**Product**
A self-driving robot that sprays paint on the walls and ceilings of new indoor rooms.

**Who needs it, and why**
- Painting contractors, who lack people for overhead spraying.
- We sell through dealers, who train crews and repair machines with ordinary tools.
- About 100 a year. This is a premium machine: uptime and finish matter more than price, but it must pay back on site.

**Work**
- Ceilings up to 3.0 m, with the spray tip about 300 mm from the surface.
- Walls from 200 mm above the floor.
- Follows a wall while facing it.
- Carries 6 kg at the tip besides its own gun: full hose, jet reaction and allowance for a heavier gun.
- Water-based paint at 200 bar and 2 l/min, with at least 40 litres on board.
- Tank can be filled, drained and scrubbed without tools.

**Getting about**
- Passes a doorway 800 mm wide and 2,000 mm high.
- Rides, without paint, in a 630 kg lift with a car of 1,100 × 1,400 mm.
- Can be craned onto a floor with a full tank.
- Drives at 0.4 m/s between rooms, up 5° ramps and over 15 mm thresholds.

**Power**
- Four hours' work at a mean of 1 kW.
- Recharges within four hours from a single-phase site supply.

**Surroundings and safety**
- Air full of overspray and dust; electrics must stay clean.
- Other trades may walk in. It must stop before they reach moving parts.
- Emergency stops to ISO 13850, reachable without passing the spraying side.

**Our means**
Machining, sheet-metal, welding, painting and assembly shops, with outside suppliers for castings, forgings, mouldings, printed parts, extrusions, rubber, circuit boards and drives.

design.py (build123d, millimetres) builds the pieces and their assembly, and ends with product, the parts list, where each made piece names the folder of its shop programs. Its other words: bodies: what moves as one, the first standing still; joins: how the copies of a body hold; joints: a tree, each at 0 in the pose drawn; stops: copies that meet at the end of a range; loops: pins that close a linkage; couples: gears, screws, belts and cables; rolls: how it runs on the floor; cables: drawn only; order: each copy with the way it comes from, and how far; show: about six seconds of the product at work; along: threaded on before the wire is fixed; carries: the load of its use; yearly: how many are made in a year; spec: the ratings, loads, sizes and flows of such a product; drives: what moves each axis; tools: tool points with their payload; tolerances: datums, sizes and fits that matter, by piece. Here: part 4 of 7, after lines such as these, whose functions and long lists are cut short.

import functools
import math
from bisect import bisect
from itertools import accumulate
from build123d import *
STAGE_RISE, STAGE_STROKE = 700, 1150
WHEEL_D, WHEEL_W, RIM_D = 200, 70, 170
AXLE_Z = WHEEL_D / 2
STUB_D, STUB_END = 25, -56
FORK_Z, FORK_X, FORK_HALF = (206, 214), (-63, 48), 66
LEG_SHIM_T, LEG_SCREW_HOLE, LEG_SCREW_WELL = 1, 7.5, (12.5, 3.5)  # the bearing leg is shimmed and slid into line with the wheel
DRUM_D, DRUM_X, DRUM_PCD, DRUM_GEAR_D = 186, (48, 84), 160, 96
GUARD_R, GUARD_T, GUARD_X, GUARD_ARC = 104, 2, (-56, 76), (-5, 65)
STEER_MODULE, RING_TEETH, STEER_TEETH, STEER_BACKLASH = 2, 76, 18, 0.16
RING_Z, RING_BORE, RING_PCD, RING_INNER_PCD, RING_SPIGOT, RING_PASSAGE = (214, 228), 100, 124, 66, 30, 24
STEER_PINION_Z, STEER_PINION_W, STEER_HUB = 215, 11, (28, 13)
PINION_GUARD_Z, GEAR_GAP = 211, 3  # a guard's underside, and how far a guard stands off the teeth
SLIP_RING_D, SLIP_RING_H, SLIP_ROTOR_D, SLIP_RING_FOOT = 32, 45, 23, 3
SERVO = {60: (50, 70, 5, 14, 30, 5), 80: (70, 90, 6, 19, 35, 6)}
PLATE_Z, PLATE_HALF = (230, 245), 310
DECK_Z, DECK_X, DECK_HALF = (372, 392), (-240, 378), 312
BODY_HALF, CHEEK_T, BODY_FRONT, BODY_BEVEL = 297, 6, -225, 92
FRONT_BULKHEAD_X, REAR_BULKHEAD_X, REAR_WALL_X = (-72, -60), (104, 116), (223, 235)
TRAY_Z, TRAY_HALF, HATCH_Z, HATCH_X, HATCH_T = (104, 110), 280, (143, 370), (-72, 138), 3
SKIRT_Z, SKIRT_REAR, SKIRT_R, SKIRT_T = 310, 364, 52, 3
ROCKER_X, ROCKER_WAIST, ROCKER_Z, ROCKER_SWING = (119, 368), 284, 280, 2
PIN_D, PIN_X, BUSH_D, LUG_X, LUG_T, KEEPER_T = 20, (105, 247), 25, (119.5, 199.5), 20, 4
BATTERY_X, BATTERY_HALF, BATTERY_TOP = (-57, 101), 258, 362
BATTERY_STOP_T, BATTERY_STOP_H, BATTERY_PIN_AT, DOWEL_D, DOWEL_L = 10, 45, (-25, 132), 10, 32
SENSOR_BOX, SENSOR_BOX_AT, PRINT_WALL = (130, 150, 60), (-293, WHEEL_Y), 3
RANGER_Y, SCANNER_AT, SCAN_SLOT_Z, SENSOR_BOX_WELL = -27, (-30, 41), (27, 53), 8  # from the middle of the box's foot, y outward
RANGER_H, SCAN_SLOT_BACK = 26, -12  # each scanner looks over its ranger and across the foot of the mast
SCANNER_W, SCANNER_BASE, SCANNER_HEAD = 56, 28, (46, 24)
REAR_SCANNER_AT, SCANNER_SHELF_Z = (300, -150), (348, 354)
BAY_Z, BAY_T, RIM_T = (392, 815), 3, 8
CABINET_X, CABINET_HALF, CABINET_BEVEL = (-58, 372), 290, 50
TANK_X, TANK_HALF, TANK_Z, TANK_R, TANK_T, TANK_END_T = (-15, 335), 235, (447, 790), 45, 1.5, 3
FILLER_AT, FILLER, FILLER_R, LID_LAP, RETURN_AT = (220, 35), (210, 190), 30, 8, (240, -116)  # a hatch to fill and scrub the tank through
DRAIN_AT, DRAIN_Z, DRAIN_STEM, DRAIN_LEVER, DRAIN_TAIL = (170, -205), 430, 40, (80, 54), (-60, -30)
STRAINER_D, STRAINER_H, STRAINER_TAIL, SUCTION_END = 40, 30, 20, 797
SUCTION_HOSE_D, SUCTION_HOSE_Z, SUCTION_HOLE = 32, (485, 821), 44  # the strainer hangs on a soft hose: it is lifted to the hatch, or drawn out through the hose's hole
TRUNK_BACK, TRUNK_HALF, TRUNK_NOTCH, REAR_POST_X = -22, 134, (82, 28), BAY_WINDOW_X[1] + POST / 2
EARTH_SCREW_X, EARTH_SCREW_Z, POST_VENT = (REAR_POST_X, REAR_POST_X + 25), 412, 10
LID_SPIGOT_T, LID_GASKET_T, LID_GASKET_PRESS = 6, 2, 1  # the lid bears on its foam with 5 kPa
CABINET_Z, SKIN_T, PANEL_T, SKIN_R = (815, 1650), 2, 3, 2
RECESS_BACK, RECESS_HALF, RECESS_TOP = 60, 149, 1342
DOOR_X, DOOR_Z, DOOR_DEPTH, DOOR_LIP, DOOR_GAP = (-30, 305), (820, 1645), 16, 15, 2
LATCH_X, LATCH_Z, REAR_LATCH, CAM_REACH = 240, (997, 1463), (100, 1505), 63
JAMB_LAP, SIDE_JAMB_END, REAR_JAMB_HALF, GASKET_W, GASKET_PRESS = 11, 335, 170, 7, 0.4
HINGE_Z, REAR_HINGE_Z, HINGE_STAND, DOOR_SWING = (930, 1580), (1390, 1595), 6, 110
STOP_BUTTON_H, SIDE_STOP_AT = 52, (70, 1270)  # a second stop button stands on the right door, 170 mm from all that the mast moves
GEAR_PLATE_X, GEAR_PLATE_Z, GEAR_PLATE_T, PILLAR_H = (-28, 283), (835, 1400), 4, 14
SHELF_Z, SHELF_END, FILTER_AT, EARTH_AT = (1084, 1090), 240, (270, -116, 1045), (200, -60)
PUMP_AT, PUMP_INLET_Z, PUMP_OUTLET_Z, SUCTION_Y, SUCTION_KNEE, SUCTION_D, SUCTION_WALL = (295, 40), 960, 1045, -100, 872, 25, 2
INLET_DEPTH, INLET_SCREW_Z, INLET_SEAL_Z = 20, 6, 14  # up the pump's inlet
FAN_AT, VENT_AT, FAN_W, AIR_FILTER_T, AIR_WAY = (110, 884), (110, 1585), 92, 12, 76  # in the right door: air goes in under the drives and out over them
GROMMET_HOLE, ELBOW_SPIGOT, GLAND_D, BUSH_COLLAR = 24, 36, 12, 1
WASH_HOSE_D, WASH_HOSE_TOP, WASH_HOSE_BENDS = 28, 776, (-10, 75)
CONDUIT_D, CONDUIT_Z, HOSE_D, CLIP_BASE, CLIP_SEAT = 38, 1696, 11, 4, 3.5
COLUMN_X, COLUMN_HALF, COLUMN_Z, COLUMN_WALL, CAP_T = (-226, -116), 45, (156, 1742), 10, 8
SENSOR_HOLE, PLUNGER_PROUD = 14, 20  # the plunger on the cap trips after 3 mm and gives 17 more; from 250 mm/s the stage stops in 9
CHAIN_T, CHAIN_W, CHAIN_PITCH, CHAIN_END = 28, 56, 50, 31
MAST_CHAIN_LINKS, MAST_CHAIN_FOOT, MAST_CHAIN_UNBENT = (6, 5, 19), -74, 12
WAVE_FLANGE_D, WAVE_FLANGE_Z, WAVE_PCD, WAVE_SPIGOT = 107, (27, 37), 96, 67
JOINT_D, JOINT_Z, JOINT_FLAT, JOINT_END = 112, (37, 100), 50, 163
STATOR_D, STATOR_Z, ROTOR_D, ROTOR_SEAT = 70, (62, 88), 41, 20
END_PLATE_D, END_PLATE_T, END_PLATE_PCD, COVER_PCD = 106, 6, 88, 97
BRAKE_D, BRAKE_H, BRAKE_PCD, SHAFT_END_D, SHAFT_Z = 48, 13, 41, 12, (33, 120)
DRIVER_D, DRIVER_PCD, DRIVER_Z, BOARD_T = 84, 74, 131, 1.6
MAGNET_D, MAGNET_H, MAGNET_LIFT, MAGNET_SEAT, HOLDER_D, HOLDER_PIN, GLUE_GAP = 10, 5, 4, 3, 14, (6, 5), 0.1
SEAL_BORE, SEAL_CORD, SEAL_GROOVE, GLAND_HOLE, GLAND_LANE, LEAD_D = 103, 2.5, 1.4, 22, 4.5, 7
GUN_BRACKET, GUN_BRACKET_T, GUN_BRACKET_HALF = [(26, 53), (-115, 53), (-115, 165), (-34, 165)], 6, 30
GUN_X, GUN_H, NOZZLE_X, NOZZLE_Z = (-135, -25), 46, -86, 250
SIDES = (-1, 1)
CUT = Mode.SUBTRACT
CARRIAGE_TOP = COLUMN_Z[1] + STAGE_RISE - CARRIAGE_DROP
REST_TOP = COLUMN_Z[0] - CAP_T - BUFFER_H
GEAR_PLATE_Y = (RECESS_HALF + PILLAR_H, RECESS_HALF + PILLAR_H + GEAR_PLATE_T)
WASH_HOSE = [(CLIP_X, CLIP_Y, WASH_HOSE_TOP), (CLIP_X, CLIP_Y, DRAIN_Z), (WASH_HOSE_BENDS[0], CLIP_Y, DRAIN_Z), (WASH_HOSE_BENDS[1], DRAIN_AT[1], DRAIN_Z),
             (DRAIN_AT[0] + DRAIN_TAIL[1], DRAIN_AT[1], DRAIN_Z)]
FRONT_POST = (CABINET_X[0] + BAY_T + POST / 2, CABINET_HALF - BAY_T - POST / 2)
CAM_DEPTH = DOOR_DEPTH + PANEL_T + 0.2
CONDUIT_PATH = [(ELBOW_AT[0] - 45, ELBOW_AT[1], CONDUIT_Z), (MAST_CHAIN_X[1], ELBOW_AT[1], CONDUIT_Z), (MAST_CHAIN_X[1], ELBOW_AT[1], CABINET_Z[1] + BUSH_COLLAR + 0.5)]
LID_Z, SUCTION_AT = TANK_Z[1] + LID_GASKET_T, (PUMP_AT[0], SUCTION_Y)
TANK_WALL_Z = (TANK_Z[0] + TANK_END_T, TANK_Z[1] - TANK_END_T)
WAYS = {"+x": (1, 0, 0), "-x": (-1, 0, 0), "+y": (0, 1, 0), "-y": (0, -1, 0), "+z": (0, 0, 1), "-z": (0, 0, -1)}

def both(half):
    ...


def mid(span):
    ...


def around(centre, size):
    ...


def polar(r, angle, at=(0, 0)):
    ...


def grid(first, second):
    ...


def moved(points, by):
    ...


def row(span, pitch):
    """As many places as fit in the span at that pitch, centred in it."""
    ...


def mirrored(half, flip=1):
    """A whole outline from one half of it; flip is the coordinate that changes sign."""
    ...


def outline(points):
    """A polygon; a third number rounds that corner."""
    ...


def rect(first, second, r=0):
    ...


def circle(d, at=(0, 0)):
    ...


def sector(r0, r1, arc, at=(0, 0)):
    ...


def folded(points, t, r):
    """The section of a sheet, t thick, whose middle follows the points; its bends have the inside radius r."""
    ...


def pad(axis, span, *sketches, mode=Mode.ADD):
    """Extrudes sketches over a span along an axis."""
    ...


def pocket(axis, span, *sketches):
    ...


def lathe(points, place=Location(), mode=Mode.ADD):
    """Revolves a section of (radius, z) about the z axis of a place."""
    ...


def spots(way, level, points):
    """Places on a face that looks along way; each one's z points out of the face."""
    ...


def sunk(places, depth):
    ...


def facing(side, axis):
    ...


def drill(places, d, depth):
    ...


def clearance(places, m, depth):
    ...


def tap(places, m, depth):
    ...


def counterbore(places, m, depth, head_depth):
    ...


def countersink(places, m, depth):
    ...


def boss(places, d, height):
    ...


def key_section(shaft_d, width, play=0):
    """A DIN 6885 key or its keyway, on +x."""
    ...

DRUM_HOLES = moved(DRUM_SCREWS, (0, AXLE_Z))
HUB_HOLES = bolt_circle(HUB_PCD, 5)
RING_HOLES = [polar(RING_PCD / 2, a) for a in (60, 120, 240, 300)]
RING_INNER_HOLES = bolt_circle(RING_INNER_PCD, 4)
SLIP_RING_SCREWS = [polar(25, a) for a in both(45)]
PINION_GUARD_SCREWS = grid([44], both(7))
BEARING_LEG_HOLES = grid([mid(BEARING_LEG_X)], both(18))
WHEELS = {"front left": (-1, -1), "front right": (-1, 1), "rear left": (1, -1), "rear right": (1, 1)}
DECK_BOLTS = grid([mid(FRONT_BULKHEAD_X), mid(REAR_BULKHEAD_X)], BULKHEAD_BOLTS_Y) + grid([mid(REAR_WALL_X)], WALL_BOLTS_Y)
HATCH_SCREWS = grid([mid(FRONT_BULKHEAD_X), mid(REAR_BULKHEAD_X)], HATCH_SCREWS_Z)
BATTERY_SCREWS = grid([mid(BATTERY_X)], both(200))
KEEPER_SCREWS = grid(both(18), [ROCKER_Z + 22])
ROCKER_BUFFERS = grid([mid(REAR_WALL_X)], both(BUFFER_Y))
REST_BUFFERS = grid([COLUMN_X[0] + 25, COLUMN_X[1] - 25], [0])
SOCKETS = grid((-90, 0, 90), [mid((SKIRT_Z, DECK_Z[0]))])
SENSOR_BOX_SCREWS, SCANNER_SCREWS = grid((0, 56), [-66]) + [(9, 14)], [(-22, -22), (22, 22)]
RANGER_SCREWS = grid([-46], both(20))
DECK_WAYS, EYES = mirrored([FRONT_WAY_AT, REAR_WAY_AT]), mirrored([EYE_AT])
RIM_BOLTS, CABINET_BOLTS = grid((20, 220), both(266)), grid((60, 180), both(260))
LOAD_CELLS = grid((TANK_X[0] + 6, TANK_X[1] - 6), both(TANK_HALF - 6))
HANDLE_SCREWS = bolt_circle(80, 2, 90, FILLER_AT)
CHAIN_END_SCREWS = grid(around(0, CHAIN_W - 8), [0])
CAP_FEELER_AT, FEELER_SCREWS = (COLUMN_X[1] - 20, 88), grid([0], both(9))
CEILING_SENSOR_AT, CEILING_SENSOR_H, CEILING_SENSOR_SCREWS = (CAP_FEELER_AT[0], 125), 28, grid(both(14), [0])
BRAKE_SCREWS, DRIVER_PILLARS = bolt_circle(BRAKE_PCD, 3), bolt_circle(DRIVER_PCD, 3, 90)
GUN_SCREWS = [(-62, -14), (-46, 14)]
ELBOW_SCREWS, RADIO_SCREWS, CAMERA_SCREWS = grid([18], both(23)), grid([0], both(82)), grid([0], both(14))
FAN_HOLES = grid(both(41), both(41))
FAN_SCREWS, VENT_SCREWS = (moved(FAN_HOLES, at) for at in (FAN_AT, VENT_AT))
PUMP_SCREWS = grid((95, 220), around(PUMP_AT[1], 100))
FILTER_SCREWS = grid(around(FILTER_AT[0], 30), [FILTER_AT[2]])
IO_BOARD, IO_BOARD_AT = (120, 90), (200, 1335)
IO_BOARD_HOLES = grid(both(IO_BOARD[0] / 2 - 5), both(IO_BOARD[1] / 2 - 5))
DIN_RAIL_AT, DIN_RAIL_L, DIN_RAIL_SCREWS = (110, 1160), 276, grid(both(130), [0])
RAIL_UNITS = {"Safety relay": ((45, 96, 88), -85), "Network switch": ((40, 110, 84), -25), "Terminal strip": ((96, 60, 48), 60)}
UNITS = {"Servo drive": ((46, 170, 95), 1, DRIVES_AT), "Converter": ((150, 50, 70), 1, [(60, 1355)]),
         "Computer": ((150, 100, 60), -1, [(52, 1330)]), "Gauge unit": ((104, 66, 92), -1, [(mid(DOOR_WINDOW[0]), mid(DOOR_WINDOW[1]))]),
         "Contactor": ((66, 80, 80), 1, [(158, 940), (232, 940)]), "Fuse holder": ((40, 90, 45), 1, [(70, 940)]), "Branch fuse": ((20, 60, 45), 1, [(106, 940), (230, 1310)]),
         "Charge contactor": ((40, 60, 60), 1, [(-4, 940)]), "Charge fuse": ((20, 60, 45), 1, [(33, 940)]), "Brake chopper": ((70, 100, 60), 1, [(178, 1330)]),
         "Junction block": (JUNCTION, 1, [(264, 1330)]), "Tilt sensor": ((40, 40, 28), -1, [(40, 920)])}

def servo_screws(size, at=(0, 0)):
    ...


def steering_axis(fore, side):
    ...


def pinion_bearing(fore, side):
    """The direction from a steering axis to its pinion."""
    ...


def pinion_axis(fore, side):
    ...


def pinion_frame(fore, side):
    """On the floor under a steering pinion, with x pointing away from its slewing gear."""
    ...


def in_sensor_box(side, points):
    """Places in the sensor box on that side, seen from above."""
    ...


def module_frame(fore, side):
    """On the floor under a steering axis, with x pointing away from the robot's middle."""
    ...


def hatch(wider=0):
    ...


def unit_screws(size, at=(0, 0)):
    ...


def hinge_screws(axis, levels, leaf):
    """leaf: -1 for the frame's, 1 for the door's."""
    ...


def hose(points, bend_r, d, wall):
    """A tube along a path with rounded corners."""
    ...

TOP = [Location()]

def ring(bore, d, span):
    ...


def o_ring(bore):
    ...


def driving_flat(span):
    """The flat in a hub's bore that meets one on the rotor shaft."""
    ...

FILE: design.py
def make_yaw_input():
    with BuildPart() as part:
        pad("z", (31, 40), circle(58.9))
        pad("z", (40, WAVE_FLANGE_Z[1] + SERVO[60][4]), circle(SERVO[60][3]))
        pad("z", (WAVE_FLANGE_Z[1] + 8, WAVE_FLANGE_Z[1] + SERVO[60][4] - 2), key_section(SERVO[60][3], SERVO[60][5]))
    return part.part


def make_stator():
    (z0, z1), r = STATOR_Z, STATOR_D / 2 - 0.02
    bore = ROTOR_D / 2 + 0.5
    with BuildPart() as part:
        lathe([(bore, z0), (bore + 2, z0), (bore + 2, z0 - 2.5, 1), (r - 4, z0 - 2.5, 1), (r - 4, z0), (r, z0), (r, z1), (r - 4, z1), (r - 4, z1 + 3, 1), (bore + 2, z1 + 3, 1), (bore + 2, z1), (bore, z1)])
    return part.part


def make_brake():
    z0 = JOINT_Z[1] + END_PLATE_T
    with BuildPart() as part:
        pad("z", (z0, z0 + BRAKE_H), circle(BRAKE_D))
        pocket("z", (z0, z0 + BRAKE_H), circle(18.2))
        pocket("z", (z0 + 3, z0 + 6), circle(34))
        clearance(spots("+z", z0 + BRAKE_H, BRAKE_SCREWS), 3, BRAKE_H)
    return part.part


def make_brake_disc():
    z0 = JOINT_Z[1] + END_PLATE_T
    with BuildPart() as part:
        pad("z", (z0 - 2, z0 + 10), circle(18))
        pad("z", (z0 + 3.1, z0 + 5.9), circle(33))
        pocket("z", (z0 - 2, z0 + 10), circle(SHAFT_END_D))
        driving_flat((z0, z0 + 10))
    return part.part


def make_magnet():
    with BuildPart() as part:
        lathe([(0, 0), (MAGNET_D / 2, 0, 0.3), (MAGNET_D / 2, MAGNET_H, 0.3), (0, MAGNET_H)])
    return part.part


# ======== Bought supply, sensors and paint gear


def make_battery():
    x = mid(BATTERY_X)
    with BuildPart() as part:
        pad("z", (TRAY_Z[1], BATTERY_TOP), rect(BATTERY_X, both(BATTERY_HALF), 8))
        for side in SIDES:
            pad("z", (190, 202), folded(moved(mirrored([(-45, side * BATTERY_HALF), (-45, side * (BATTERY_HALF + 26))], 0), (x, 0)), 8, 6))
        pad("y", (BATTERY_HALF, BATTERY_HALF + 16), rect(around(x, 56), (310, 340), 4))
        tap(spots("-z", TRAY_Z[1], BATTERY_SCREWS), 6, 12)
        lathe([(0, 0), (9, 0), (DOWEL_D / 2 + 0.2, -8), (DOWEL_D / 2 + 0.2, -25), (0, -25)], spots("+y", BATTERY_HALF, [BATTERY_PIN_AT])[0], CUT)
    return part.part


def make_ranger():
    with BuildPart() as part:
        pad("z", (0, RANGER_H), rect((-56, 13), both(30), 3))
        pad("x", (-59.5, -56), rect(both(24), (6, RANGER_H - 5), 3))
        tap(spots("-z", 0, RANGER_SCREWS), 4, 12)
    return part.part


def make_scanner():
    d, height = SCANNER_HEAD
    with BuildPart() as part:
        pad("z", (0, SCANNER_BASE), rect(around(0, SCANNER_W), around(0, SCANNER_W), 4))
        lathe([(0, 0), (d / 2, 0), (d / 2, height, 2), (0, height)], Pos(0, 0, SCANNER_BASE))
        clearance(spots("+z", SCANNER_BASE, SCANNER_SCREWS), 4, SCANNER_BASE)
    return part.part


def under_cap(nose):
    """A case on z = 0, whose nose runs so far through the plate that it is screwed to."""
    with BuildPart() as part:
        pad("z", (0, CEILING_SENSOR_H), rect(both(20), both(15), 3))
        boss(TOP, SENSOR_HOLE - 0.4, nose)
        clearance(spots("+z", CEILING_SENSOR_H, CEILING_SENSOR_SCREWS), 4, CEILING_SENSOR_H)
    return part.part


def make_ceiling_sensor():
    """Its sealed face is flush with the cap, and wiped clean with it."""
    return under_cap(CAP_T)


def make_ceiling_switch():
    """Its booted plunger is the mast's highest point; it is drawn in one piece with the case"""
    with BuildPart() as part:
        add(under_cap(CAP_T))
        lathe([(0, -CAP_T), (5, -CAP_T), (5, -CAP_T - PLUNGER_PROUD, 4), (0, -CAP_T - PLUNGER_PROUD)])
    return part.part


def make_load_cell():
    height = TANK_Z[0] - DECK_Z[1]
    with BuildPart() as part:
        lathe([(0, -14), (4, -14), (4, 0), (14, 0), (14, height - 12), (9, height - 8), (9, height), (0, height)])
        tap(spots("+z", height, [(0, 0)]), 6, 12)
    return part.part


def make_drain_valve():
    """Origin in the middle of its ball; the stem points to -y and the hose tail to -x."""
    top = TANK_Z[0] - DRAIN_Z
    with BuildPart() as part:
        pad("z", (-15, top), circle(30))
        pad("x", (DRAIN_TAIL[1], 0), circle(26))
        pad("x", (DRAIN_TAIL[1], DRAIN_TAIL[1] + 5), circle(WASH_HOSE_D + 3))
        pad("x", DRAIN_TAIL, circle(WASH_HOSE_D - 8))
        pad("y", (7 - DRAIN_STEM, 0), circle(20))
        Sphere(11.03, mode=CUT)
        pocket("z", (0, top), circle(15))
        pocket("x", (DRAIN_TAIL[0], 0), circle(15))
        pocket("y", (-DRAIN_STEM, 0), circle(10.06))
        pocket("y", (7 - DRAIN_STEM, 11.1 - DRAIN_STEM), sector(4, 8.1, (0, 120)))
    return part.part


def make_drain_ball():
    """Drawn shut; a lug on its stem stops it at both ends of the quarter turn."""
    with BuildPart() as part:
        Sphere(11)
        pad("y", (6 - DRAIN_STEM, 0), circle(10))
        pad("y", (-DRAIN_STEM, 0), rect(both(3.5), both(3.5)))
        pad("y", (7 - DRAIN_STEM, 11 - DRAIN_STEM), sector(4, 8, (0, 30)))
        pocket("z", (-4, 11), circle(14))
        pocket("x", (-4, 11), circle(13.9))
        tap(spots("-y", -DRAIN_STEM, [(0, 0)]), 4, 8)
    return part.part


def make_drain_lever():
    """It lies outside the tank, behind the bay's left window, and is lifted to drain."""
    length, out = DRAIN_LEVER
    with BuildPart() as part:
        pad("y", (-out, 6 - DRAIN_STEM), circle(16))
        pad("y", (-out, 3 - out), rect((-6, length), both(6), 5))
        pocket("y", (-DRAIN_STEM, 6 - DRAIN_STEM), rect(both(3.52), both(3.52)))
        clearance(spots("-y", -out, [(0, 0)]), 4, out - DRAIN_STEM)
    return part.part


def worm_clamp(d):
    """Round a hose that runs along x."""
    with BuildPart() as part:
        pad("x", both(4.5), circle(d + 2), rect((-d / 2 - 9, 0), both(9), 2))
        pocket("x", both(4.5), circle(d))
    return part.part


def make_hose_clamp():
    return worm_clamp(WASH_HOSE_D)


def make_suction_clamp():
    return worm_clamp(SUCTION_HOSE_D)


def make_suction_hose():
    return ring(SUCTION_D, SUCTION_HOSE_D, SUCTION_HOSE_Z)


def make_suction_grommet():
    """Origin on the tank's top."""
    bore, neck = SUCTION_HOSE_D / 2, SUCTION_HOLE / 2
    with BuildPart() as part:
        lathe([(bore, 5), (neck + 4, 5, 2), (neck + 4, 0), (neck, 0), (neck, -TANK_END_T), (neck + 0.7, -TANK_END_T), (neck - 1, -TANK_END_T - 3), (bore, -TANK_END_T - 3)])
    return part.part


def make_lid_gasket():
    z = (TANK_Z[1] - LID_GASKET_PRESS, LID_Z)
    with BuildPart() as part:
        pad("z", z, hatch(LID_LAP))
        pocket("z", z, hatch(1))
    return part.part


def make_strainer():
    """Origin at the end of the suction hose, which grips its tail; its mesh is drawn as six windows"""
    tail = SUCTION_D / 2 + 0.4
    with BuildPart() as part:
        lathe([(0, -STRAINER_H), (STRAINER_D / 2, -STRAINER_H), (STRAINER_D / 2, 0), (tail, 0), (tail, STRAINER_TAIL - 3), (tail - 1, STRAINER_TAIL), (0, STRAINER_TAIL)])
        pocket("z", (1 - STRAINER_H, STRAINER_TAIL), circle(SUCTION_D - 2 * SUCTION_WALL))
        pocket("z", (1 - STRAINER_H, -8), *(sector(5, STRAINER_D, (a, a + 48)) for a in range(0, 360, 60)))
    return part.part


def make_lid_handle():
    with BuildPart() as part:
        pad("x", both(5), folded(mirrored([(-40, 0), (-40, 26)], 0), 10, 3))
        tap(spots("-z", 0, grid([0], both(40))), 5, 10)
    return part.part


def make_pump():
    x, y = PUMP_AT
    base, axis = SHELF_Z[1], SHELF_Z[1] + 100
    with BuildPart() as part:
        pad("z", (base, base + 14), rect((80, 235), around(y, 124), 8))
        pad("x", (75, 200), circle(128, (y, axis)))
        pad("x", (66, 75), circle(104, (y, axis)))
        pad("x", (200, 262), outline([(y - 55, base + 14), (y + 55, base + 14), (y + 72, axis, 90), (y + 50, axis + 80, 40), (y - 50, axis + 80, 40), (y - 72, axis, 90)]))
        pad("x", (262, 335), outline([(y - 34, base + 5, 6), (y + 34, base + 5, 6), (y + 62, axis, 70), (y + 40, axis + 72, 35), (y - 40, axis + 72, 35), (y - 62, axis, 70)]))
        lathe([(0, base + 5), (0, PUMP_INLET_Z), (21, PUMP_INLET_Z), (21, PUMP_INLET_Z + 22), (25, PUMP_INLET_Z + 26), (25, base - 22), (38, base - 22), (38, base - 12), (28, base - 12), (28, base + 5)], Pos(x, y))
        pad("y", (y - 45, y), circle(20, (x, PUMP_OUTLET_Z)))
        drill(spots("-z", PUMP_INLET_Z, [PUMP_AT]), SUCTION_D, INLET_DEPTH)
        pocket("z", around(PUMP_INLET_Z + INLET_SEAL_Z, 1.4 * SEAL_CORD), circle(SUCTION_D + 1.6 * SEAL_CORD, PUMP_AT))
        drill(spots("-z", PUMP_INLET_Z, [PUMP_AT]), 14, PUMP_OUTLET_Z + 5 - PUMP_INLET_Z)
        drill(spots("-y", y - 45, [(x, PUMP_OUTLET_Z)]), 7, 45)
        tap(spots("-z", base, PUMP_SCREWS), 8, 13)
        tap(spots("+x", x + 21, [(y, PUMP_INLET_Z + INLET_SCREW_Z)]), 6, 21)
    return part.part


def make_inlet_seal():
    return o_ring(SUCTION_D)


def make_filter():
    """On the recess wall at y = 0."""
    x, y, z = FILTER_AT[0], FILTER_AT[1] + RECESS_HALF, FILTER_AT[2]
    with BuildPart() as part:
        pad("y", (0, 62), rect(around(x, 56), around(z, 48), 4))
        lathe([(0, z), (24, z), (24, z + 135, 8), (8, z + 135), (8, z + 155), (0, z + 155)], Pos(x, y))
        pad("x", (x, x + 46), circle(36, (y, z)))
        pad("z", (z - 44, z), circle(16, (x, y)))
        tap(spots("-y", 0, FILTER_SCREWS), 6, 11)
    return part.part


def make_gun():
    """Origin on the wrist axis: valve body, solenoid behind it, reversible tip with its guard on top."""
    z0 = GUN_BRACKET[2][1] + GUN_BRACKET_T / 2
    axis, top = z0 + GUN_H / 2, z0 + GUN_H
    with BuildPart() as part:
        pad("x", GUN_X, rect(both(23), (z0, top), 4))
        lathe([(0, -22), (8, -22), (8, -8), (14, -6), (14, 0), (0, 0)], Plane((GUN_X[0], 0, axis), z_dir=(1, 0, 0)).location)
        lathe([(0, 0), (18, 0), (18, 10), (28, 14), (28, 92, 6), (16, 104), (16, 124, 3), (0, 124)], Plane((GUN_X[1], 0, axis), z_dir=(1, 0, 0)).location)
        pad("z", (top, top + 20), circle(26, (NOZZLE_X, 0)))
        pad("y", both(20), circle(9, (NOZZLE_X, top + 12)))
        for side in SIDES:
            pad("y", both(6), folded([(NOZZLE_X + side * 8, top + 17), (NOZZLE_X + side * 24, NOZZLE_Z)], 4, 0))
        pad("z", (z0 - 18, axis), circle(14, (GUN_X[1] + 40, 0)))
        drill(spots("+z", top + 20, [(NOZZLE_X, 0)]), 2, 20)
        counterbore(spots("+z", top, GUN_SCREWS), 5, GUN_H, 2)
    return part.part


def make_feeler():
    """A limit switch on z = 0 with its spring wire toward +x."""
    with BuildPart() as part:
        pad("z", (0, 16), rect((-22, 22), both(15), 3))
        lathe([(0, 0), (6, 0), (6, 10), (3, 12), (3, 30), (1.5, 32), (1.5, 85), (0, 85)], Plane((22, 0, 8), z_dir=(1, 0, 0)).location)
        clearance(spots("+z", 16, FEELER_SCREWS), 4, 16)
    return part.part


def make_gun_feeler():
    """The same switch with its wire standing out from its face."""
    with BuildPart() as part:
        pad("z", (0, 16), rect(both(15), (-14, 30), 3))
        lathe([(0, 16), (6, 16), (6, 22), (3, 24), (3, 34), (1.5, 36), (1.5, 66), (0, 66)], Pos(0, 19))
        clearance(spots("+z", 16, [p[::-1] for p in FEELER_SCREWS]), 4, 16)
    return part.part


def cased_unit(size):
    """On z = 0, with a mounting ear above and below, and its plugs on the front."""
    width, height, depth = size
    with BuildPart() as part:
        pad("z", (0, 2), rect(around(0, min(width, 30)), around(0, height + 28), 4))
        pad("z", (0, depth - 8), rect(around(0, width), around(0, height), 2))
        pad("z", (0, depth), *(rect(around(0, width * 0.6), around(y, height * 0.18), 1) for y in around(0, height * 0.6)))
        clearance(spots("+z", 2, unit_screws(size)), 4, 2)
    return part.part


def make_gauge_unit():
    size = UNITS["Gauge unit"][0]
    with BuildPart() as part:
        add(cased_unit(size))
        for x in around(0, size[0] / 2):
            lathe([(0, 0), (24, 0), (24, size[2] + 6), (21, size[2] + 6), (21, size[2] + 3), (0, size[2] + 3)], Pos(x, 0))
    return part.part


def make_din_rail():
    """EN 60715 top-hat rail, 35 x 7.5."""
    with BuildPart() as part:
        pad("x", around(0, DIN_RAIL_L), outline(mirrored([(13.5, 0), (13.5, 6.5), (17.5, 6.5), (17.5, 7.5), (12.5, 7.5), (12.5, 1)], 0)))
        clearance(spots("+z", 1, DIN_RAIL_SCREWS), 4, 1)
    return part.part


def make_rail_unit(width, height, depth):
    with BuildPart() as part:
        pad("x", around(0, width), outline(mirrored([(17.5, 7.5), (17.5, 6.5), (15, 6.5), (15, 4), (height / 2, 4), (height / 2, depth * 0.7), (height * 0.3, depth * 0.7), (height * 0.3, depth)], 0)))
    return part.part


def make_fan():
    with BuildPart() as part:
        pad("z", (0, 25), rect(around(0, FAN_W), around(0, FAN_W), 6))
        pocket("z", (0, 25), *(sector(r, r + 6.5, (a + 6, a + 84)) for r in (20, 28, 36) for a in range(0, 360, 90)))
        tap(spots("-z", 0, FAN_HOLES), 4, 25)
    return part.part


def make_air_filter():
    """A frame on the outside of the door; the mat slides out sideways from behind its louvres."""
    with BuildPart() as part:
        pad("z", (0, AIR_FILTER_T), rect(around(0, FAN_W), around(0, FAN_W), 6))
        pocket("z", (0, 2), rect(around(0, AIR_WAY), around(0, AIR_WAY), 8))
        pocket("z", (AIR_FILTER_T - 2, AIR_FILTER_T), *(rect(around(0, AIR_WAY - 6), around(y, 10), 2) for y in row(around(0, AIR_WAY - 10), 13)))
        clearance(spots("+z", AIR_FILTER_T, FAN_HOLES), 4, AIR_FILTER_T)
    return part.part


def make_radio():
    with BuildPart() as part:
        pad("z", (0, 36), rect(both(52), both(72), 12))
        fillet(part.edges().group_by(Axis.Z)[-1], 10)
        pad("z", (0, 3), rect(both(12), both(90), 4))
        boss(TOP, GLAND_D, GLAND_D)
        clearance(spots("+z", 3, RADIO_SCREWS), 4, 3)
    return part.part


def make_camera():
    with BuildPart() as part:
        pad("z", (0, 3), rect(both(12), both(21), 4))
        pad("z", (3, 45), circle(10))
        with Locations(Pos(8, 0, 56) * Rot(0, 25, 0)):
            Box(26, 46, 42)
            with Locations(Pos(15, 0, 0) * Rot(0, 90, 0)):
                Cylinder(10, 6)
        boss(TOP, GLAND_D, GLAND_D)
        clearance(spots("+z", 3, CAMERA_SCREWS), 4, 3)
    return part.part


def make_elbow():
    rise = CONDUIT_Z - CABINET_Z[1]
    with BuildPart() as part:
        pad("z", (0, 4), rect(both(24), both(37), 8))
        boss(TOP, ELBOW_SPIGOT, 6)
        pocket("z", (-6, 4), circle(CONDUIT_D - 6))
        add(hose([(0, 0, 4), (0, 0, rise), (-45, 0, rise)], 34, CONDUIT_D + 6, 6))
        pad("x", (-62, -40), circle(CONDUIT_D + 12, (0, rise)))
        pocket("x", (-62, -45), circle(CONDUIT_D, (0, rise)))
        pocket("x", (-45, -40), circle(CONDUIT_D - 6, (0, rise)))
        clearance(spots("+z", 4, ELBOW_SCREWS), 4, 4)
    return part.part


def corrugated(points, bend_r, d, ribbed):
    """A hose with ribs along the part of its first straight that ribbed spans."""
    start = Plane(points[0], z_dir=Vector(points[1]) - Vector(points[0])).location
    with BuildPart() as part:
        add(hose(points, bend_r, d, 4))
        for z in row(ribbed, 8):
            lathe([(d / 2 - 2, z - 1), (d / 2 + 1, z - 2.5), (d / 2 + 1, z + 2.5), (d / 2 - 2, z + 1)], start, CUT)
    return part.part


def make_conduit():
    return corrugated(CONDUIT_PATH, 42, CONDUIT_D, (22, CONDUIT_PATH[0][0] - CONDUIT_PATH[1][0] - 46))


def make_wash_hose():
    return corrugated(WASH_HOSE, 85, WASH_HOSE_D, (48, 170))


def clip(d):
    """On z = 0, gripping a hose that runs along y."""
    axis = d / 2 + CLIP_BASE
    with BuildPart() as part:
        pad("y", both(d / 4 + 5), rect(both(d / 2 + 4), (0, axis + d / 4), 2))
        pocket("y", both(d), circle(d, (0, axis)))
        countersink(spots("+z", CLIP_SEAT, [(0, 0)]), 3, CLIP_SEAT)
        drill(spots("+z", axis, [(0, 0)]), 7, axis - CLIP_SEAT)
    return part.part


def make_hose_clip():
    return clip(WASH_HOSE_D)


def make_paint_clip():
    return clip(HOSE_D)


def chain_cheeks(pin_x=None, eye_x=None, reach=(0, 0)):
    """The side plates of a chain link: the inner pair with pins reach on to one x, the outer pair with eyes to another."""
    t, half = CHAIN_T / 2, CHAIN_W / 2
    for side in SIDES:
        if pin_x is not None:
            pad("y", (side * (half - 7), side * (half - 4)), circle(CHAIN_T, (pin_x, 0)), rect((pin_x, reach[0]), both(t)))
            pad("y", (side * (half - 4), side * (half + 0.5)), circle(9.9, (pin_x, 0)))
        if eye_x is not None:
            pad("y", (side * (half - 3.9), side * half), circle(CHAIN_T, (eye_x, 0)), rect((eye_x, reach[1]), both(t)))
            pocket("y", (side * (half - 3.9), side * half), circle(10, (eye_x, 0)))


def make_chain_link():
    """Pins at the origin, eyes toward +x."""
    t, half, middle = CHAIN_T / 2, CHAIN_W / 2, CHAIN_PITCH / 2
    with BuildPart() as part:
        chain_cheeks(0, CHAIN_PITCH, (middle, middle))
        pad("y", both(half), rect(around(middle, 16), both(t)))
        pad("y", both(half - 7), rect(around(middle, 34), both(t)))
        pocket("y", both(half - 7), rect(around(middle, 34), both(t - 3)))
    return part.part


def make_chain_run():
    """The twelve links of the mast chain that never come to the bend, drawn as one piece"""
    link, pins = make_chain_link(), [k * CHAIN_PITCH for k in range(MAST_CHAIN_UNBENT)]
    with BuildPart() as part:
        with Locations(*(Pos(x, 0, 0) for x in pins)):
            add(link)
        for side in SIDES:
            pad("y", (side * (CHAIN_W / 2 - 5), side * (CHAIN_W / 2 - 1)), *(circle(12, (x, 0)) for x in pins[1:]))
    return part.part


def chain_end(**joint):
    """An end bracket with its face on x = 0 and its joint toward +x."""
    with BuildPart() as part:
        chain_cheeks(**joint)
        pad("x", (0, 16), rect(both(CHAIN_W / 2 + 1), both(CHAIN_T / 2)))
        pocket("x", (0, 16), rect(around(0, CHAIN_W - 22), around(0, CHAIN_T - 10), 3))
        tap(spots("-x", 0, CHAIN_END_SCREWS), 5, 14)
    return part.part


def make_chain_start():
    return chain_end(eye_x=CHAIN_END)


def make_chain_finish():
    return chain_end(pin_x=CHAIN_END)


def hinge_leaf(leaf):
    """Axis along z; the door lies toward +x, its face on y = HINGE_STAND."""
    face = (HINGE_STAND - 2.5, HINGE_STAND)
    with BuildPart() as part:
        pad("z", both(27), rect((leaf * 5.7, {-1: -18, 1: 25}[leaf]), face))
        for span in [both(13)] if leaf > 0 else [(-27, -13.1), (13.1, 27)]:
            pad("z", span, circle(11), rect((0, leaf * 6), (face[0], face[1] - 0.6)))
        if leaf > 0:
            pad("z", both(13), outline([(0, 0), polar(9.7, DOOR_SWING + 180 - math.degrees(math.asin(face[0] / 9.7))), (4, -8.5), (5, 0)]))
            pocket("z", both(13), circle(5.06))
        else:
            pad("z", both(27), circle(5))
        clearance(spots("-y", face[0], hinge_screws(0, [0], leaf)), 4, 2.5)
    return part.part


def make_latch_body():
    with BuildPart() as part:
        pad("z", (0, 8), rect(both(15), (-105, 35), 12))
        boss(TOP, 22, 14)
        pocket("z", (-14, 8), circle(14.1))
    return part.part


def make_latch_handle():
    back = -CAM_DEPTH
    with BuildPart() as part:
        pad("z", (8.1, 15), rect(both(10), (-98, 14), 8))
        pad("z", (back, 8.1), circle(14))
        pad("z", (back, -14.1), circle(18))
        pad("z", (back - PANEL_T + 0.2, back), rect(both(4), both(4)))
        tap(spots("-z", back - PANEL_T + 0.2, [(0, 0)]), 6, 13)
    return part.part


# ======== Assembly: each bench puts copies in their places, in the order of work

PLACES, BODIES, JOINS, ORDER, SCREWS = {}, {"frame": []}, [], [], {}
HERE, STAGE, CARRIAGE = Location(), Pos(0, 0, STAGE_RISE), Pos(0, 0, CARRIAGE_TOP)
SCREW_KINDS = {"Cap screw": "ISO4762", "Button screw": "ISO7380", "Stainless screw": "ISO7380", "Flush screw": "ISO10642", "Set screw": "ISO4026", "Tapping screw": "TAPPING"}


def point(frame, at=(0, 0, 0)):
    return [round(v, 3) for v in (frame * Pos(*at)).position]


def direction(frame, way):
    return [round(v, 6) for v in (frame * Pos(*WAYS.get(way, way))).position - frame.position]


def frame_at(origin, z, x):
    return Plane(origin, WAYS[x], WAYS[z]).location


class Bench:
    """A sub-assembly, built up in its own frame."""

    def __init__(self, name, body, frame=HERE):
        self.name, self.body, self.frame, self.steps = name, body, frame, []

    def copy(self, piece, place=HERE, body=None):
        PLACES.setdefault(piece, []).append(self.frame * place)
        name = f"{piece}-{len(PLACES[piece])}"
        BODIES.setdefault(body or self.body, []).append(name)
        return name

    def step(self, copies, way, travel):
        self.steps.append({"put": copies, "from": direction(self.frame, way), "travel": travel} if way else {"put": copies})

    def put(self, piece, place=HERE, way=None, travel=100, body=None, **joined):
        """One copy; a keyword such as weld=[copies] joins it to these."""
        name = self.copy(piece, place, body)
        self.step([name], way, travel)
        JOINS.extend([name, other, how] for how, others in joined.items() for other in others)
        return name

    def put_all(self, piece, places, travel=40, **joined):
        """Each copy comes in along its own z."""
        return [self.put(piece, place, tuple(direction(place, "+z")), travel, **joined) for place in places]

    def unit(self, parts, place, way=None, travel=100):
        """The parts of one bought unit, as (piece, body) or (piece, body, its own place)."""
        names = [self.copy(piece, own[0] if own else place, body) for piece, body, *own in parts]
        self.step(names, way, travel)
        return names

    def screw(self, kind, m, length, places, body=None, travel=0):
        piece = f"{kind} {m}x{length}" if kind == "Tapping screw" else f"{kind} M{m}x{length}"
        SCREWS[piece] = (SCREW_KINDS[kind], m, length)
        names = [self.copy(piece, place, body) for place in places]
        self.step(names, tuple(direction(places[0], "+z")), travel or length + m + 4)
        return names

    def lay(self, piece, place=HERE, body=None, how="threaded"):
        """A belt, hose or chain link, which has no straight way in. Chain links are sprung over their pins and a hose into its clips"""
        name = self.copy(piece, place, body)
        self.steps.append({"put": [name], "in_place": how})
        return name

    def mount(self, other, way, travel):
        ORDER.append({"group": other.name, "steps": other.steps})
        self.step(["@" + other.name], way, travel)

    def clips(self, piece, places):
        names = self.put_all(piece, places)
        self.screw("Flush screw", 3, 8, sunk(places, -CLIP_SEAT), travel=30)
        return names

    def clinch(self, sheet, places):
        """Nuts pressed into the back of a sheet."""
        self.put_all("Clinch nut", places, 10, press=[sheet])

    def panel(self, piece, place, thickness, travel=(60, 32)):
        """A unit in a panel hole, with its nut behind."""
        name = self.put_all(piece, [place], travel[0])[0]
        self.put_all("Panel nut", [place * Pos(0, 0, -thickness) * Rot(180, 0, 0)], travel[1])
        return name

def wheel_module(name, fore, side):
    steer, roll = f"{name} fork", f"{name} wheel"
    bench = Bench(f"{name} module", steer, module_frame(fore, side))
    axle = lambda x: frame_at((x, 0, AXLE_Z), "+x", "+y")
    top = bench.put("Fork top")
    leg = bench.put("Fork leg", HERE, "-z", 60, weld=[top])
    for turn, way in ((0, "+y"), (180, "-y")):
        bench.put("Mudguard", Pos(mid(GUARD_X), 0, AXLE_Z) * Rot(0, 0, turn), way, 80, weld=[leg])
    drive = bench.unit([("Wheel motor", steer), ("Wheel flange", roll)], axle(0), "+x", 120)
    bench.screw("Cap screw", 6, 35, spots("+x", DRUM_X[1] - 8, DRUM_HOLES))
    wheel = Bench(roll, roll, bench.frame)
    hub = wheel.put("Wheel hub", axle(0))
    band, tyre = wheel.unit([("Tyre band", roll), ("Tyre", roll)], axle(0), "-x", 110)
    _, inner = wheel.unit([("Outer ring 6005", steer), ("Inner ring 6005", roll)], axle(STUB_END), "-x", 30)  # pressed on with an anvil under the hub's web
    JOINS.extend([[band, hub, "press"], [inner, hub, "press"]])
    bench.mount(wheel, "-x", 130)
    bench.screw("Cap screw", 6, 25, spots("-x", -WHEEL_W / 2, moved(HUB_HOLES, (0, AXLE_Z))), roll)
    bench.put("Bearing leg", HERE, "-x", 50)
    bench.put("Leg shim", HERE, "-x", 50)
    bench.screw("Button screw", 6, 16, spots("+z", FORK_Z[1] - LEG_SCREW_WELL[1], BEARING_LEG_HOLES))
    gear, _ = bench.unit([("Slewing gear", steer), ("Slewing hub", "frame" if fore < 0 else "rocker")], HERE, "+z", 40)
    bench.screw("Cap screw", 6, 16, spots("+z", RING_Z[1] - 6, RING_HOLES))
    return bench, drive, tyre, gear


JOINTS, COUPLES, DRIVES, STOPS, TYRES = [], [], [], [], []


def joint(name, kind, on, moves, frame, way, limits=None, at=(0, 0, 0), **more):
    JOINTS.append({"name": name, "type": kind, "on": on, "moves": moves, "at": point(frame, at), "axis": direction(frame, way), **({"range": limits} if limits else {}), **more})


def drive(name, by, rated, peak, speed, brake=True):
    DRIVES.append({"joint": name, "by": by, "rated": rated, "peak": peak, "speed": speed, "brake": brake})


def fit_corner(bench, name):
    """A steering gearmotor and a wheel module on their plate."""
    fore, side = WHEELS[name]
    axis, bearing, shaft_body = pinion_axis(fore, side), pinion_bearing(fore, side), f"{name} pinion"
    phase = bearing + 180 + (0.5 + (bearing * RING_TEETH / 360) % 1) * 360 / STEER_TEETH
    turned = lambda z: Pos(*axis, z) * Rot(0, 0, phase)
    unit = Bench(f"{name} steering drive", shaft_body)
    motor = unit.unit([("Steering motor", bench.body), ("Steering shaft", shaft_body, turned(PLATE_Z[1]))], Pos(*axis, PLATE_Z[1]) * Rot(0, 0, 90 - 90 * side))
    small = unit.put("Steering pinion", turned(STEER_PINION_Z), "-z", 40)
    unit.screw("Set screw", 5, 6, [turned(STEER_PINION_Z) * spots("+y", SERVO[60][3] / 2 + 6, [(0, STEER_PINION_W + STEER_HUB[1] / 2)])[0]])
    bench.mount(unit, "+z", 180)
    bench.screw("Flush screw", 5, 25, spots("-z", PLATE_Z[0], servo_screws(60, axis)))
    bench.put("Pinion guard", pinion_frame(fore, side), "-z", 40)
    bench.screw("Cap screw", 4, 25, [pinion_frame(fore, side) * place for place in spots("-z", PINION_GUARD_Z, PINION_GUARD_SCREWS)])
    module, wheel_drive, tyre, large = wheel_module(name, fore, side)
    bench.mount(module, "-z", 160)
    bench.screw("Flush screw", 8, 25, spots("+z", PLATE_Z[1], moved(RING_INNER_HOLES, steering_axis(fore, side))))
    bench.unit([("Slip ring", bench.body), ("Slip ring rotor", module.body)], module.frame, "+z", 60)
    bench.screw("Cap screw", 4, 10, [module.frame * place for place in spots("+z", PLATE_Z[1] + SLIP_RING_FOOT, SLIP_RING_SCREWS)])
    joint(f"{name} steering", "hinge", bench.body, f"{name} fork", module.frame, "+z", [-135, 135], (0, 0, mid(RING_Z)))
    joint(f"{name} pinion", "hinge", bench.body, shaft_body, Pos(*axis, mid(RING_Z)), "+z")
    joint(f"{name} wheel", "hinge", f"{name} fork", f"{name} wheel", Pos(*steering_axis(fore, side), AXLE_Z), "-x")
    COUPLES.append({"follows": f"{name} pinion", "drive": f"{name} steering", "ratio": -RING_TEETH / STEER_TEETH, "between": [small, large]})
    drive(f"{name} steering", motor, 40, 120, 90, brake=False)  # 0.54 N m x 24 x 76 / 18 x 0.83 = 45; turning on the spot takes 20
    drive(f"{name} wheel", wheel_drive, 20, 85, round(math.degrees(500 / AXLE_Z)))  # the drive's limit, of 57 N m that the motor gives; a slope of 6 degrees takes 18
    TYRES.append([f"{name} wheel", tyre])


def fit_scanner(bench, place):
    bench.put_all("Scanner", [place], 80)
    bench.screw("Cap screw", 4, 35, [place * spot for spot in spots("+z", SCANNER_BASE, SCANNER_SCREWS)])


def build_base():
    base = Bench("base", "frame")
    tray = base.put("Battery tray")
    front, rear = (base.put("Bulkhead", Pos(x[0], 0, 0), "+z", 60, weld=[tray]) for x in (FRONT_BULKHEAD_X, REAR_BULKHEAD_X))
    battery_stop = base.put("Battery stop", HERE, "+y", 60, weld=[tray])
    base.put("Column rest", HERE, "-x", 60, weld=[front])
    cheeks = []
    for side, hand in zip(SIDES, ("left", "right")):
        plate = base.put(f"Front plate {hand}", HERE, "-x", 60, weld=[front])
        base.put(f"Front cheek {hand}", HERE, "+z", 150, weld=[front, plate])
        cheeks.append(base.put("Rear cheek", Pos(0, side * (BODY_HALF - CHEEK_T / 2) - CHEEK_T / 2, 0), "+x", 60, weld=[rear]))
    wall = base.put("Rear wall", HERE, "+x", 60, weld=cheeks)
    base.put("Rear skirt", HERE, "+x", 60, weld=cheeks)
    base.put("Scanner shelf", HERE, "+z", 60, weld=[wall])
    base.put("Dowel 10x32", spots("-y", BATTERY_HALF + BATTERY_STOP_T, [BATTERY_PIN_AT])[0], "+y", 50, press=[battery_stop])
    base.put_all("Cable bush", spots("-x", REAR_WALL_X[0], SOCKETS), press=[wall])
    fit_scanner(base, spots("-z", SCANNER_SHELF_Z[0], [REAR_SCANNER_AT])[0])
    rest_buffers = base.put_all("Buffer", spots("+z", REST_TOP, REST_BUFFERS))
    for piece, place in zip(("Service socket", "Pendant socket", "Socket"), spots("+x", SKIRT_REAR, SOCKETS)):
        base.panel(piece, place, SKIRT_T)
    for side, name, box in zip(SIDES, ("front left", "front right"), ("Sensor box", "Sensor box right")):
        box_at, ranger_at, scanner_at = in_sensor_box(side, [(0, 0), (0, RANGER_Y), SCANNER_AT])
        fit_corner(base, name)
        base.put("Ranger", Pos(*ranger_at, PLATE_Z[1]), "+z", 80)
        base.screw("Cap screw", 4, 25, spots("-z", PLATE_Z[0], moved(RANGER_SCREWS, ranger_at)))
        fit_scanner(base, Pos(*scanner_at, PLATE_Z[1]))
        base.put(box, Pos(*box_at, PLATE_Z[1]), "+z", 80)
        base.screw("Cap screw", 4, 60, spots("+z", PLATE_Z[1] + SENSOR_BOX[2] - SENSOR_BOX_WELL, in_sensor_box(side, SENSOR_BOX_SCREWS)))

    rocker = Bench("rear axle", "rocker")
    plate = rocker.put("Rocker plate")
    lugs = [rocker.put("Rocker lug", Pos(x, 0, 0), "+z", 60, weld=[plate]) for x in LUG_X]
    for lug, place in zip(lugs, spots("-x", LUG_X[0], [(0, ROCKER_Z)]) + spots("+x", LUG_X[1] + LUG_T, [(0, ROCKER_Z)])):
        rocker.put_all("Bush", [place], press=[lug])
    buffers = rocker.put_all("Buffer", spots("+z", PLATE_Z[1], ROCKER_BUFFERS))
    for name in ("rear left", "rear right"):
        fit_corner(rocker, name)
    base.mount(rocker, "-z", 270)
    base.put("Rocker pin", frame_at((PIN_X[0], 0, ROCKER_Z), "+x", "+y"), "+x", 280)
    base.put("Pin keeper", HERE, "+z", 110)
    base.screw("Cap screw", 6, 16, spots("+x", REAR_WALL_X[1] + KEEPER_T, KEEPER_SCREWS))
    joint("rear axle", "hinge", "frame", "rocker", Pos(mid(ROCKER_X), 0, ROCKER_Z), "+x", list(both(ROCKER_SWING)), holds_by="load")  # the floor sets it
    STOPS.extend({"joint": "rear axle", "at": side * ROCKER_SWING, "between": [buffer, wall]} for side, buffer in zip(SIDES, buffers))

    base.put("Battery", HERE, "-y", 620)
    base.screw("Cap screw", 6, 16, spots("-z", TRAY_Z[0], BATTERY_SCREWS))
    for side in SIDES:
        base.put("Battery door", Pos(0, side * (BODY_HALF + HATCH_T / 2) - HATCH_T / 2, 0), facing(side, "y"), 60)
        base.screw("Button screw", 5, 10, spots(facing(side, "y"), side * (BODY_HALF + HATCH_T), HATCH_SCREWS))
    deck = base.put("Deck", HERE, "+z", 60)
    base.screw("Flush screw", 8, 35, spots("+z", DECK_Z[1], DECK_BOLTS))
    for seal in (*(f"Deck seal {name}" for name in WHEELS), "Riser seal"):
        base.put(seal, HERE, "+z", 40, press=[deck])
    base.put_all("Eye bolt", spots("+z", DECK_Z[1], EYES))
    return base, rest_buffers


def build_bay(robot):
    robot.put_all("Load cell", spots("+z", DECK_Z[1], LOAD_CELLS))
    tank = Bench("tank", "frame")
    bottom = tank.put("Tank bottom")
    walls = []
    for turn in (0, 180):
        walls.append(tank.put("Tank wall", Pos(mid(TANK_X), 0, 0) * Rot(0, 0, turn), "+z", 360, weld=[bottom, *walls]))
    top = tank.put("Tank top", HERE, "+z", 40, weld=walls)
    drain = Pos(*DRAIN_AT, DRAIN_Z)
    valve, ball = tank.unit([("Drain valve", "frame"), ("Drain ball", "drain")], drain, "-z", 40)
    JOINS.append([valve, bottom, "weld"])
    band = tank.put("Hose clamp", drain * Pos(DRAIN_TAIL[1] - 4.5, 0, 0), "-x", 40)
    tank.put_all("Grommet", spots("+z", TANK_Z[1], [RETURN_AT]), 20, snap=[top])
    pickup = Bench("pick-up", "frame", Pos(*SUCTION_AT))
    suction_hose = pickup.put("Suction hose")
    pickup.put("Strainer", Pos(0, 0, SUCTION_HOSE_Z[0]), "-z", 30, press=[suction_hose])
    tank.mount(pickup, "+z", 350)
    tank.put("Suction grommet", Pos(*SUCTION_AT, TANK_Z[1]), "+z", 50, snap=[top], press=[suction_hose])
    tank.put("Suction clamp", frame_at((*SUCTION_AT, mid((SUCTION_END, SUCTION_HOSE_Z[1]))), "+y", "+z") * Rot(180, 0, 0), "+z", 30, clamp=[suction_hose])
    lid = Bench("lid", "frame")
    cover = lid.put("Tank lid")
    lid.put("Lid gasket", HERE, "-z", 30, glue=[cover], rests=[top])
    lid.put("Lid spigot", HERE, "-z", 30)
    lid.put("Lid handle", Pos(*FILLER_AT, LID_Z + TANK_END_T), "+z", 30)
    lid.screw("Stainless screw", 5, 16, spots("-z", LID_Z - LID_SPIGOT_T, HANDLE_SCREWS))
    tank.mount(lid, "+z", 30)

    bay = Bench("bay", "frame")
    low = bay.put("Bay rim", Pos(0, 0, BAY_Z[0]))
    corners = grid((FRONT_POST[0], REAR_POST_X), both(FRONT_POST[1]))
    posts = [bay.put("Bay post", Pos(x, y, BAY_Z[0] + RIM_T) * Rot(0, 0, 180 * (y < 0)), "+z", 60, weld=[low]) for x, y in corners]
    high = bay.put("Bay rim", Pos(0, 0, BAY_Z[1] - RIM_T), "+z", 40, weld=posts)
    front = bay.put("Bay front", HERE, "-x", 40, weld=[low, high])
    bay.put("Cable trunk", HERE, "+x", 60, weld=[front])
    bay.put("Bay gate", HERE, "+x", 40, weld=[low, high])
    for side, piece in zip(SIDES, ("Bay side", "Bay side right")):
        sheet = Bench(piece.lower(), "frame")
        skin = sheet.put(piece, Pos(0, 0, mid(BAY_Z)) * Rot(90 - 90 * side, 0, 0), weld=[low, high])
        sheet.clinch(skin, spots(facing(-side, "y"), side * (CABINET_HALF - BAY_T), grid(EARTH_SCREW_X, [EARTH_SCREW_Z])))
        bay.mount(sheet, facing(side, "y"), 100)
    for side in SIDES:
        bay.screw("Button screw", 4, 8, spots(facing(side, "y"), side * CABINET_HALF, grid(EARTH_SCREW_X, [EARTH_SCREW_Z])))  # for the earth leads of paint pail and tank
    robot.mount(bay, "+z", 100)
    for place in spots("+z", BAY_Z[0] + RIM_T, RIM_BOLTS):
        robot.screw("Cap screw", 8, 20, [place], travel=70)
    robot.put("Riser sleeve", HERE, "+z", 470, glue=[high])
    robot.mount(tank, "+z", 420)
    robot.screw("Cap screw", 6, 12, spots("+z", TANK_WALL_Z[0], LOAD_CELLS))
    robot.steps.append({"put": [robot.copy("Drain lever", drain, "drain")], "path": [[0, -8, 0], [0, 0, 6], [0, -60, 0]]})
    robot.screw("Cap screw", 4, 20, [drain * spots("-y", -DRAIN_LEVER[1], [(0, 0)])[0]], "drain")
    joint("drain", "hinge", "frame", "drain", drain, "-y", [0, 90], holds_by=[ball, valve])
    STOPS.extend({"joint": "drain", "at": at, "between": [ball, valve]} for at in (0, 90))
    return band


def hang_door(bench, name, piece, gasket, frame, side, width, hinges_z, latches, jamb):
    """frame: the door's face on y = 0, looking to that side. The cams are hooked behind the jamb, then the hinges swung home."""
    out, hinge_x = facing(side, "y"), width[0] - DOOR_GAP / 2
    leaf = Bench(name, name, frame)
    pan = leaf.put(piece)
    leaf.clinch(pan, spots(facing(-side, "y"), -side * SKIN_T, hinge_screws(hinge_x, hinges_z, 1)))
    strip = leaf.put(gasket, Pos(0, -side * (DOOR_DEPTH + SKIN_T + GASKET_PRESS) / 2, 0), facing(-side, "y"), 30, glue=[pan])
    if piece == "Door left":
        leaf.put("Window pane", HERE, "+y", 30, glue=[pan])
    if piece == "Door right":
        leaf.panel("Stop button", spots(out, 0, [SIDE_STOP_AT])[0], SKIN_T)
        leaf.put_all("Air filter", spots(out, 0, [FAN_AT, VENT_AT]))
        leaf.put_all("Fan", spots("-y", -SKIN_T, [FAN_AT]))
        leaf.screw("Button screw", 4, 20, spots(out, AIR_FILTER_T, FAN_SCREWS + VENT_SCREWS))
        leaf.put_all("Nut M4", spots("-y", -SKIN_T, VENT_SCREWS))
    for k, at in enumerate(latches):
        place, handle_body = spots(out, 0, [at])[0] * Rot(0, 0, 90 + 90 * side), f"{name} latch {k + 1}"
        lock, handle = leaf.unit([("Latch body", name), ("Latch handle", handle_body)], place, out, 50)
        leaf.put_all("Panel nut", [place * Pos(0, 0, -SKIN_T) * Rot(180, 0, 0)], 32)
        cam = leaf.put("Latch cam", place * Rot(0, 0, 90 + 90 * side), facing(-side, "y"), 30, handle_body)
        leaf.screw("Button screw", 6, 12, [place * Pos(0, 0, -CAM_DEPTH - PANEL_T) * Rot(180, 0, 0)], handle_body)
        joint(handle_body, "hinge", name, handle_body, frame * place, "+z", holds_by=[handle, lock])
    for z in hinges_z:
        hinge = leaf.unit([("Hinge frame leaf", "frame"), ("Hinge door leaf", name)], Pos(hinge_x, side * HINGE_STAND, z) * Rot(90 + 90 * side, 0, 0), out, 30)
        leaf.screw("Button screw", 4, 8, spots(out, side * 2.5, hinge_screws(hinge_x, [z], 1)))
    ORDER.append({"group": name, "steps": leaf.steps})
    slide = latches[0][0] + CAM_REACH - width[1] + JAMB_LAP + 3
    swing = {"at": point(frame, (width[1] - JAMB_LAP, -side * CAM_DEPTH, 0)), "axis": direction(frame, facing(-side, "z")), "angle": 4}
    bench.steps.append({"put": ["@" + name], "turn": swing, "path": [direction(frame, (-slide, side * slide * math.tan(math.radians(swing["angle"])), 0)), direction(frame, (0, side * 80, 0))]})
    bench.screw("Button screw", 4, 8, [frame * place for place in spots(out, side * 2.5, hinge_screws(hinge_x, hinges_z, -1))])
    joint(name, "hinge", "frame", name, frame, facing(side, "z"), [0, DOOR_SWING], (hinge_x, side * HINGE_STAND, hinges_z[0]),
          after={f"{name} latch {k + 1}": 90 for k in range(len(latches))}, holds_by=[cam, jamb])
    STOPS.extend([{"joint": name, "at": 0, "between": [strip, jamb]}, {"joint": name, "at": DOOR_SWING, "between": hinge[::-1]}])


def wire_plate(side):
    out, face = facing(side, "y"), side * GEAR_PLATE_Y[1]
    bench = Bench("drive plate" if side > 0 else "control plate", "frame")
    plate = bench.put("Drive plate" if side > 0 else "Control plate", Pos(0, side * mid(GEAR_PLATE_Y) - GEAR_PLATE_T / 2, 0))
    for piece, (size, on, places) in UNITS.items():
        if on == side:
            bench.put_all(piece, spots(out, face, places), 110)
            bench.screw("Button screw", 4, 6, spots(out, face + 2 * side, [p for at in places for p in unit_screws(size, at)]))
    if side < 0:
        back = spots(out, face + GEAR_PLATE_T, moved(IO_BOARD_HOLES, IO_BOARD_AT))
        for place in back:
            bench.put("Standoff M3", place, "+y", 20, press=[plate])
        bench.put("IO board", spots(out, face + GEAR_PLATE_T - 10, [IO_BOARD_AT])[0], out, 40)
        bench.screw("Button screw", 3, 6, sunk(back, -10 - BOARD_T))
        rail_at = spots(out, face, [DIN_RAIL_AT])[0]
        rail = bench.put_all("DIN rail", [rail_at])[0]
        bench.screw("Button screw", 4, 6, spots(out, face - 1, moved(DIN_RAIL_SCREWS, DIN_RAIL_AT)))
        for piece, (_, x) in RAIL_UNITS.items():
            bench.put(piece, rail_at * Pos(x, 0, 0), "+x", 320, clamp=[rail])
    return bench
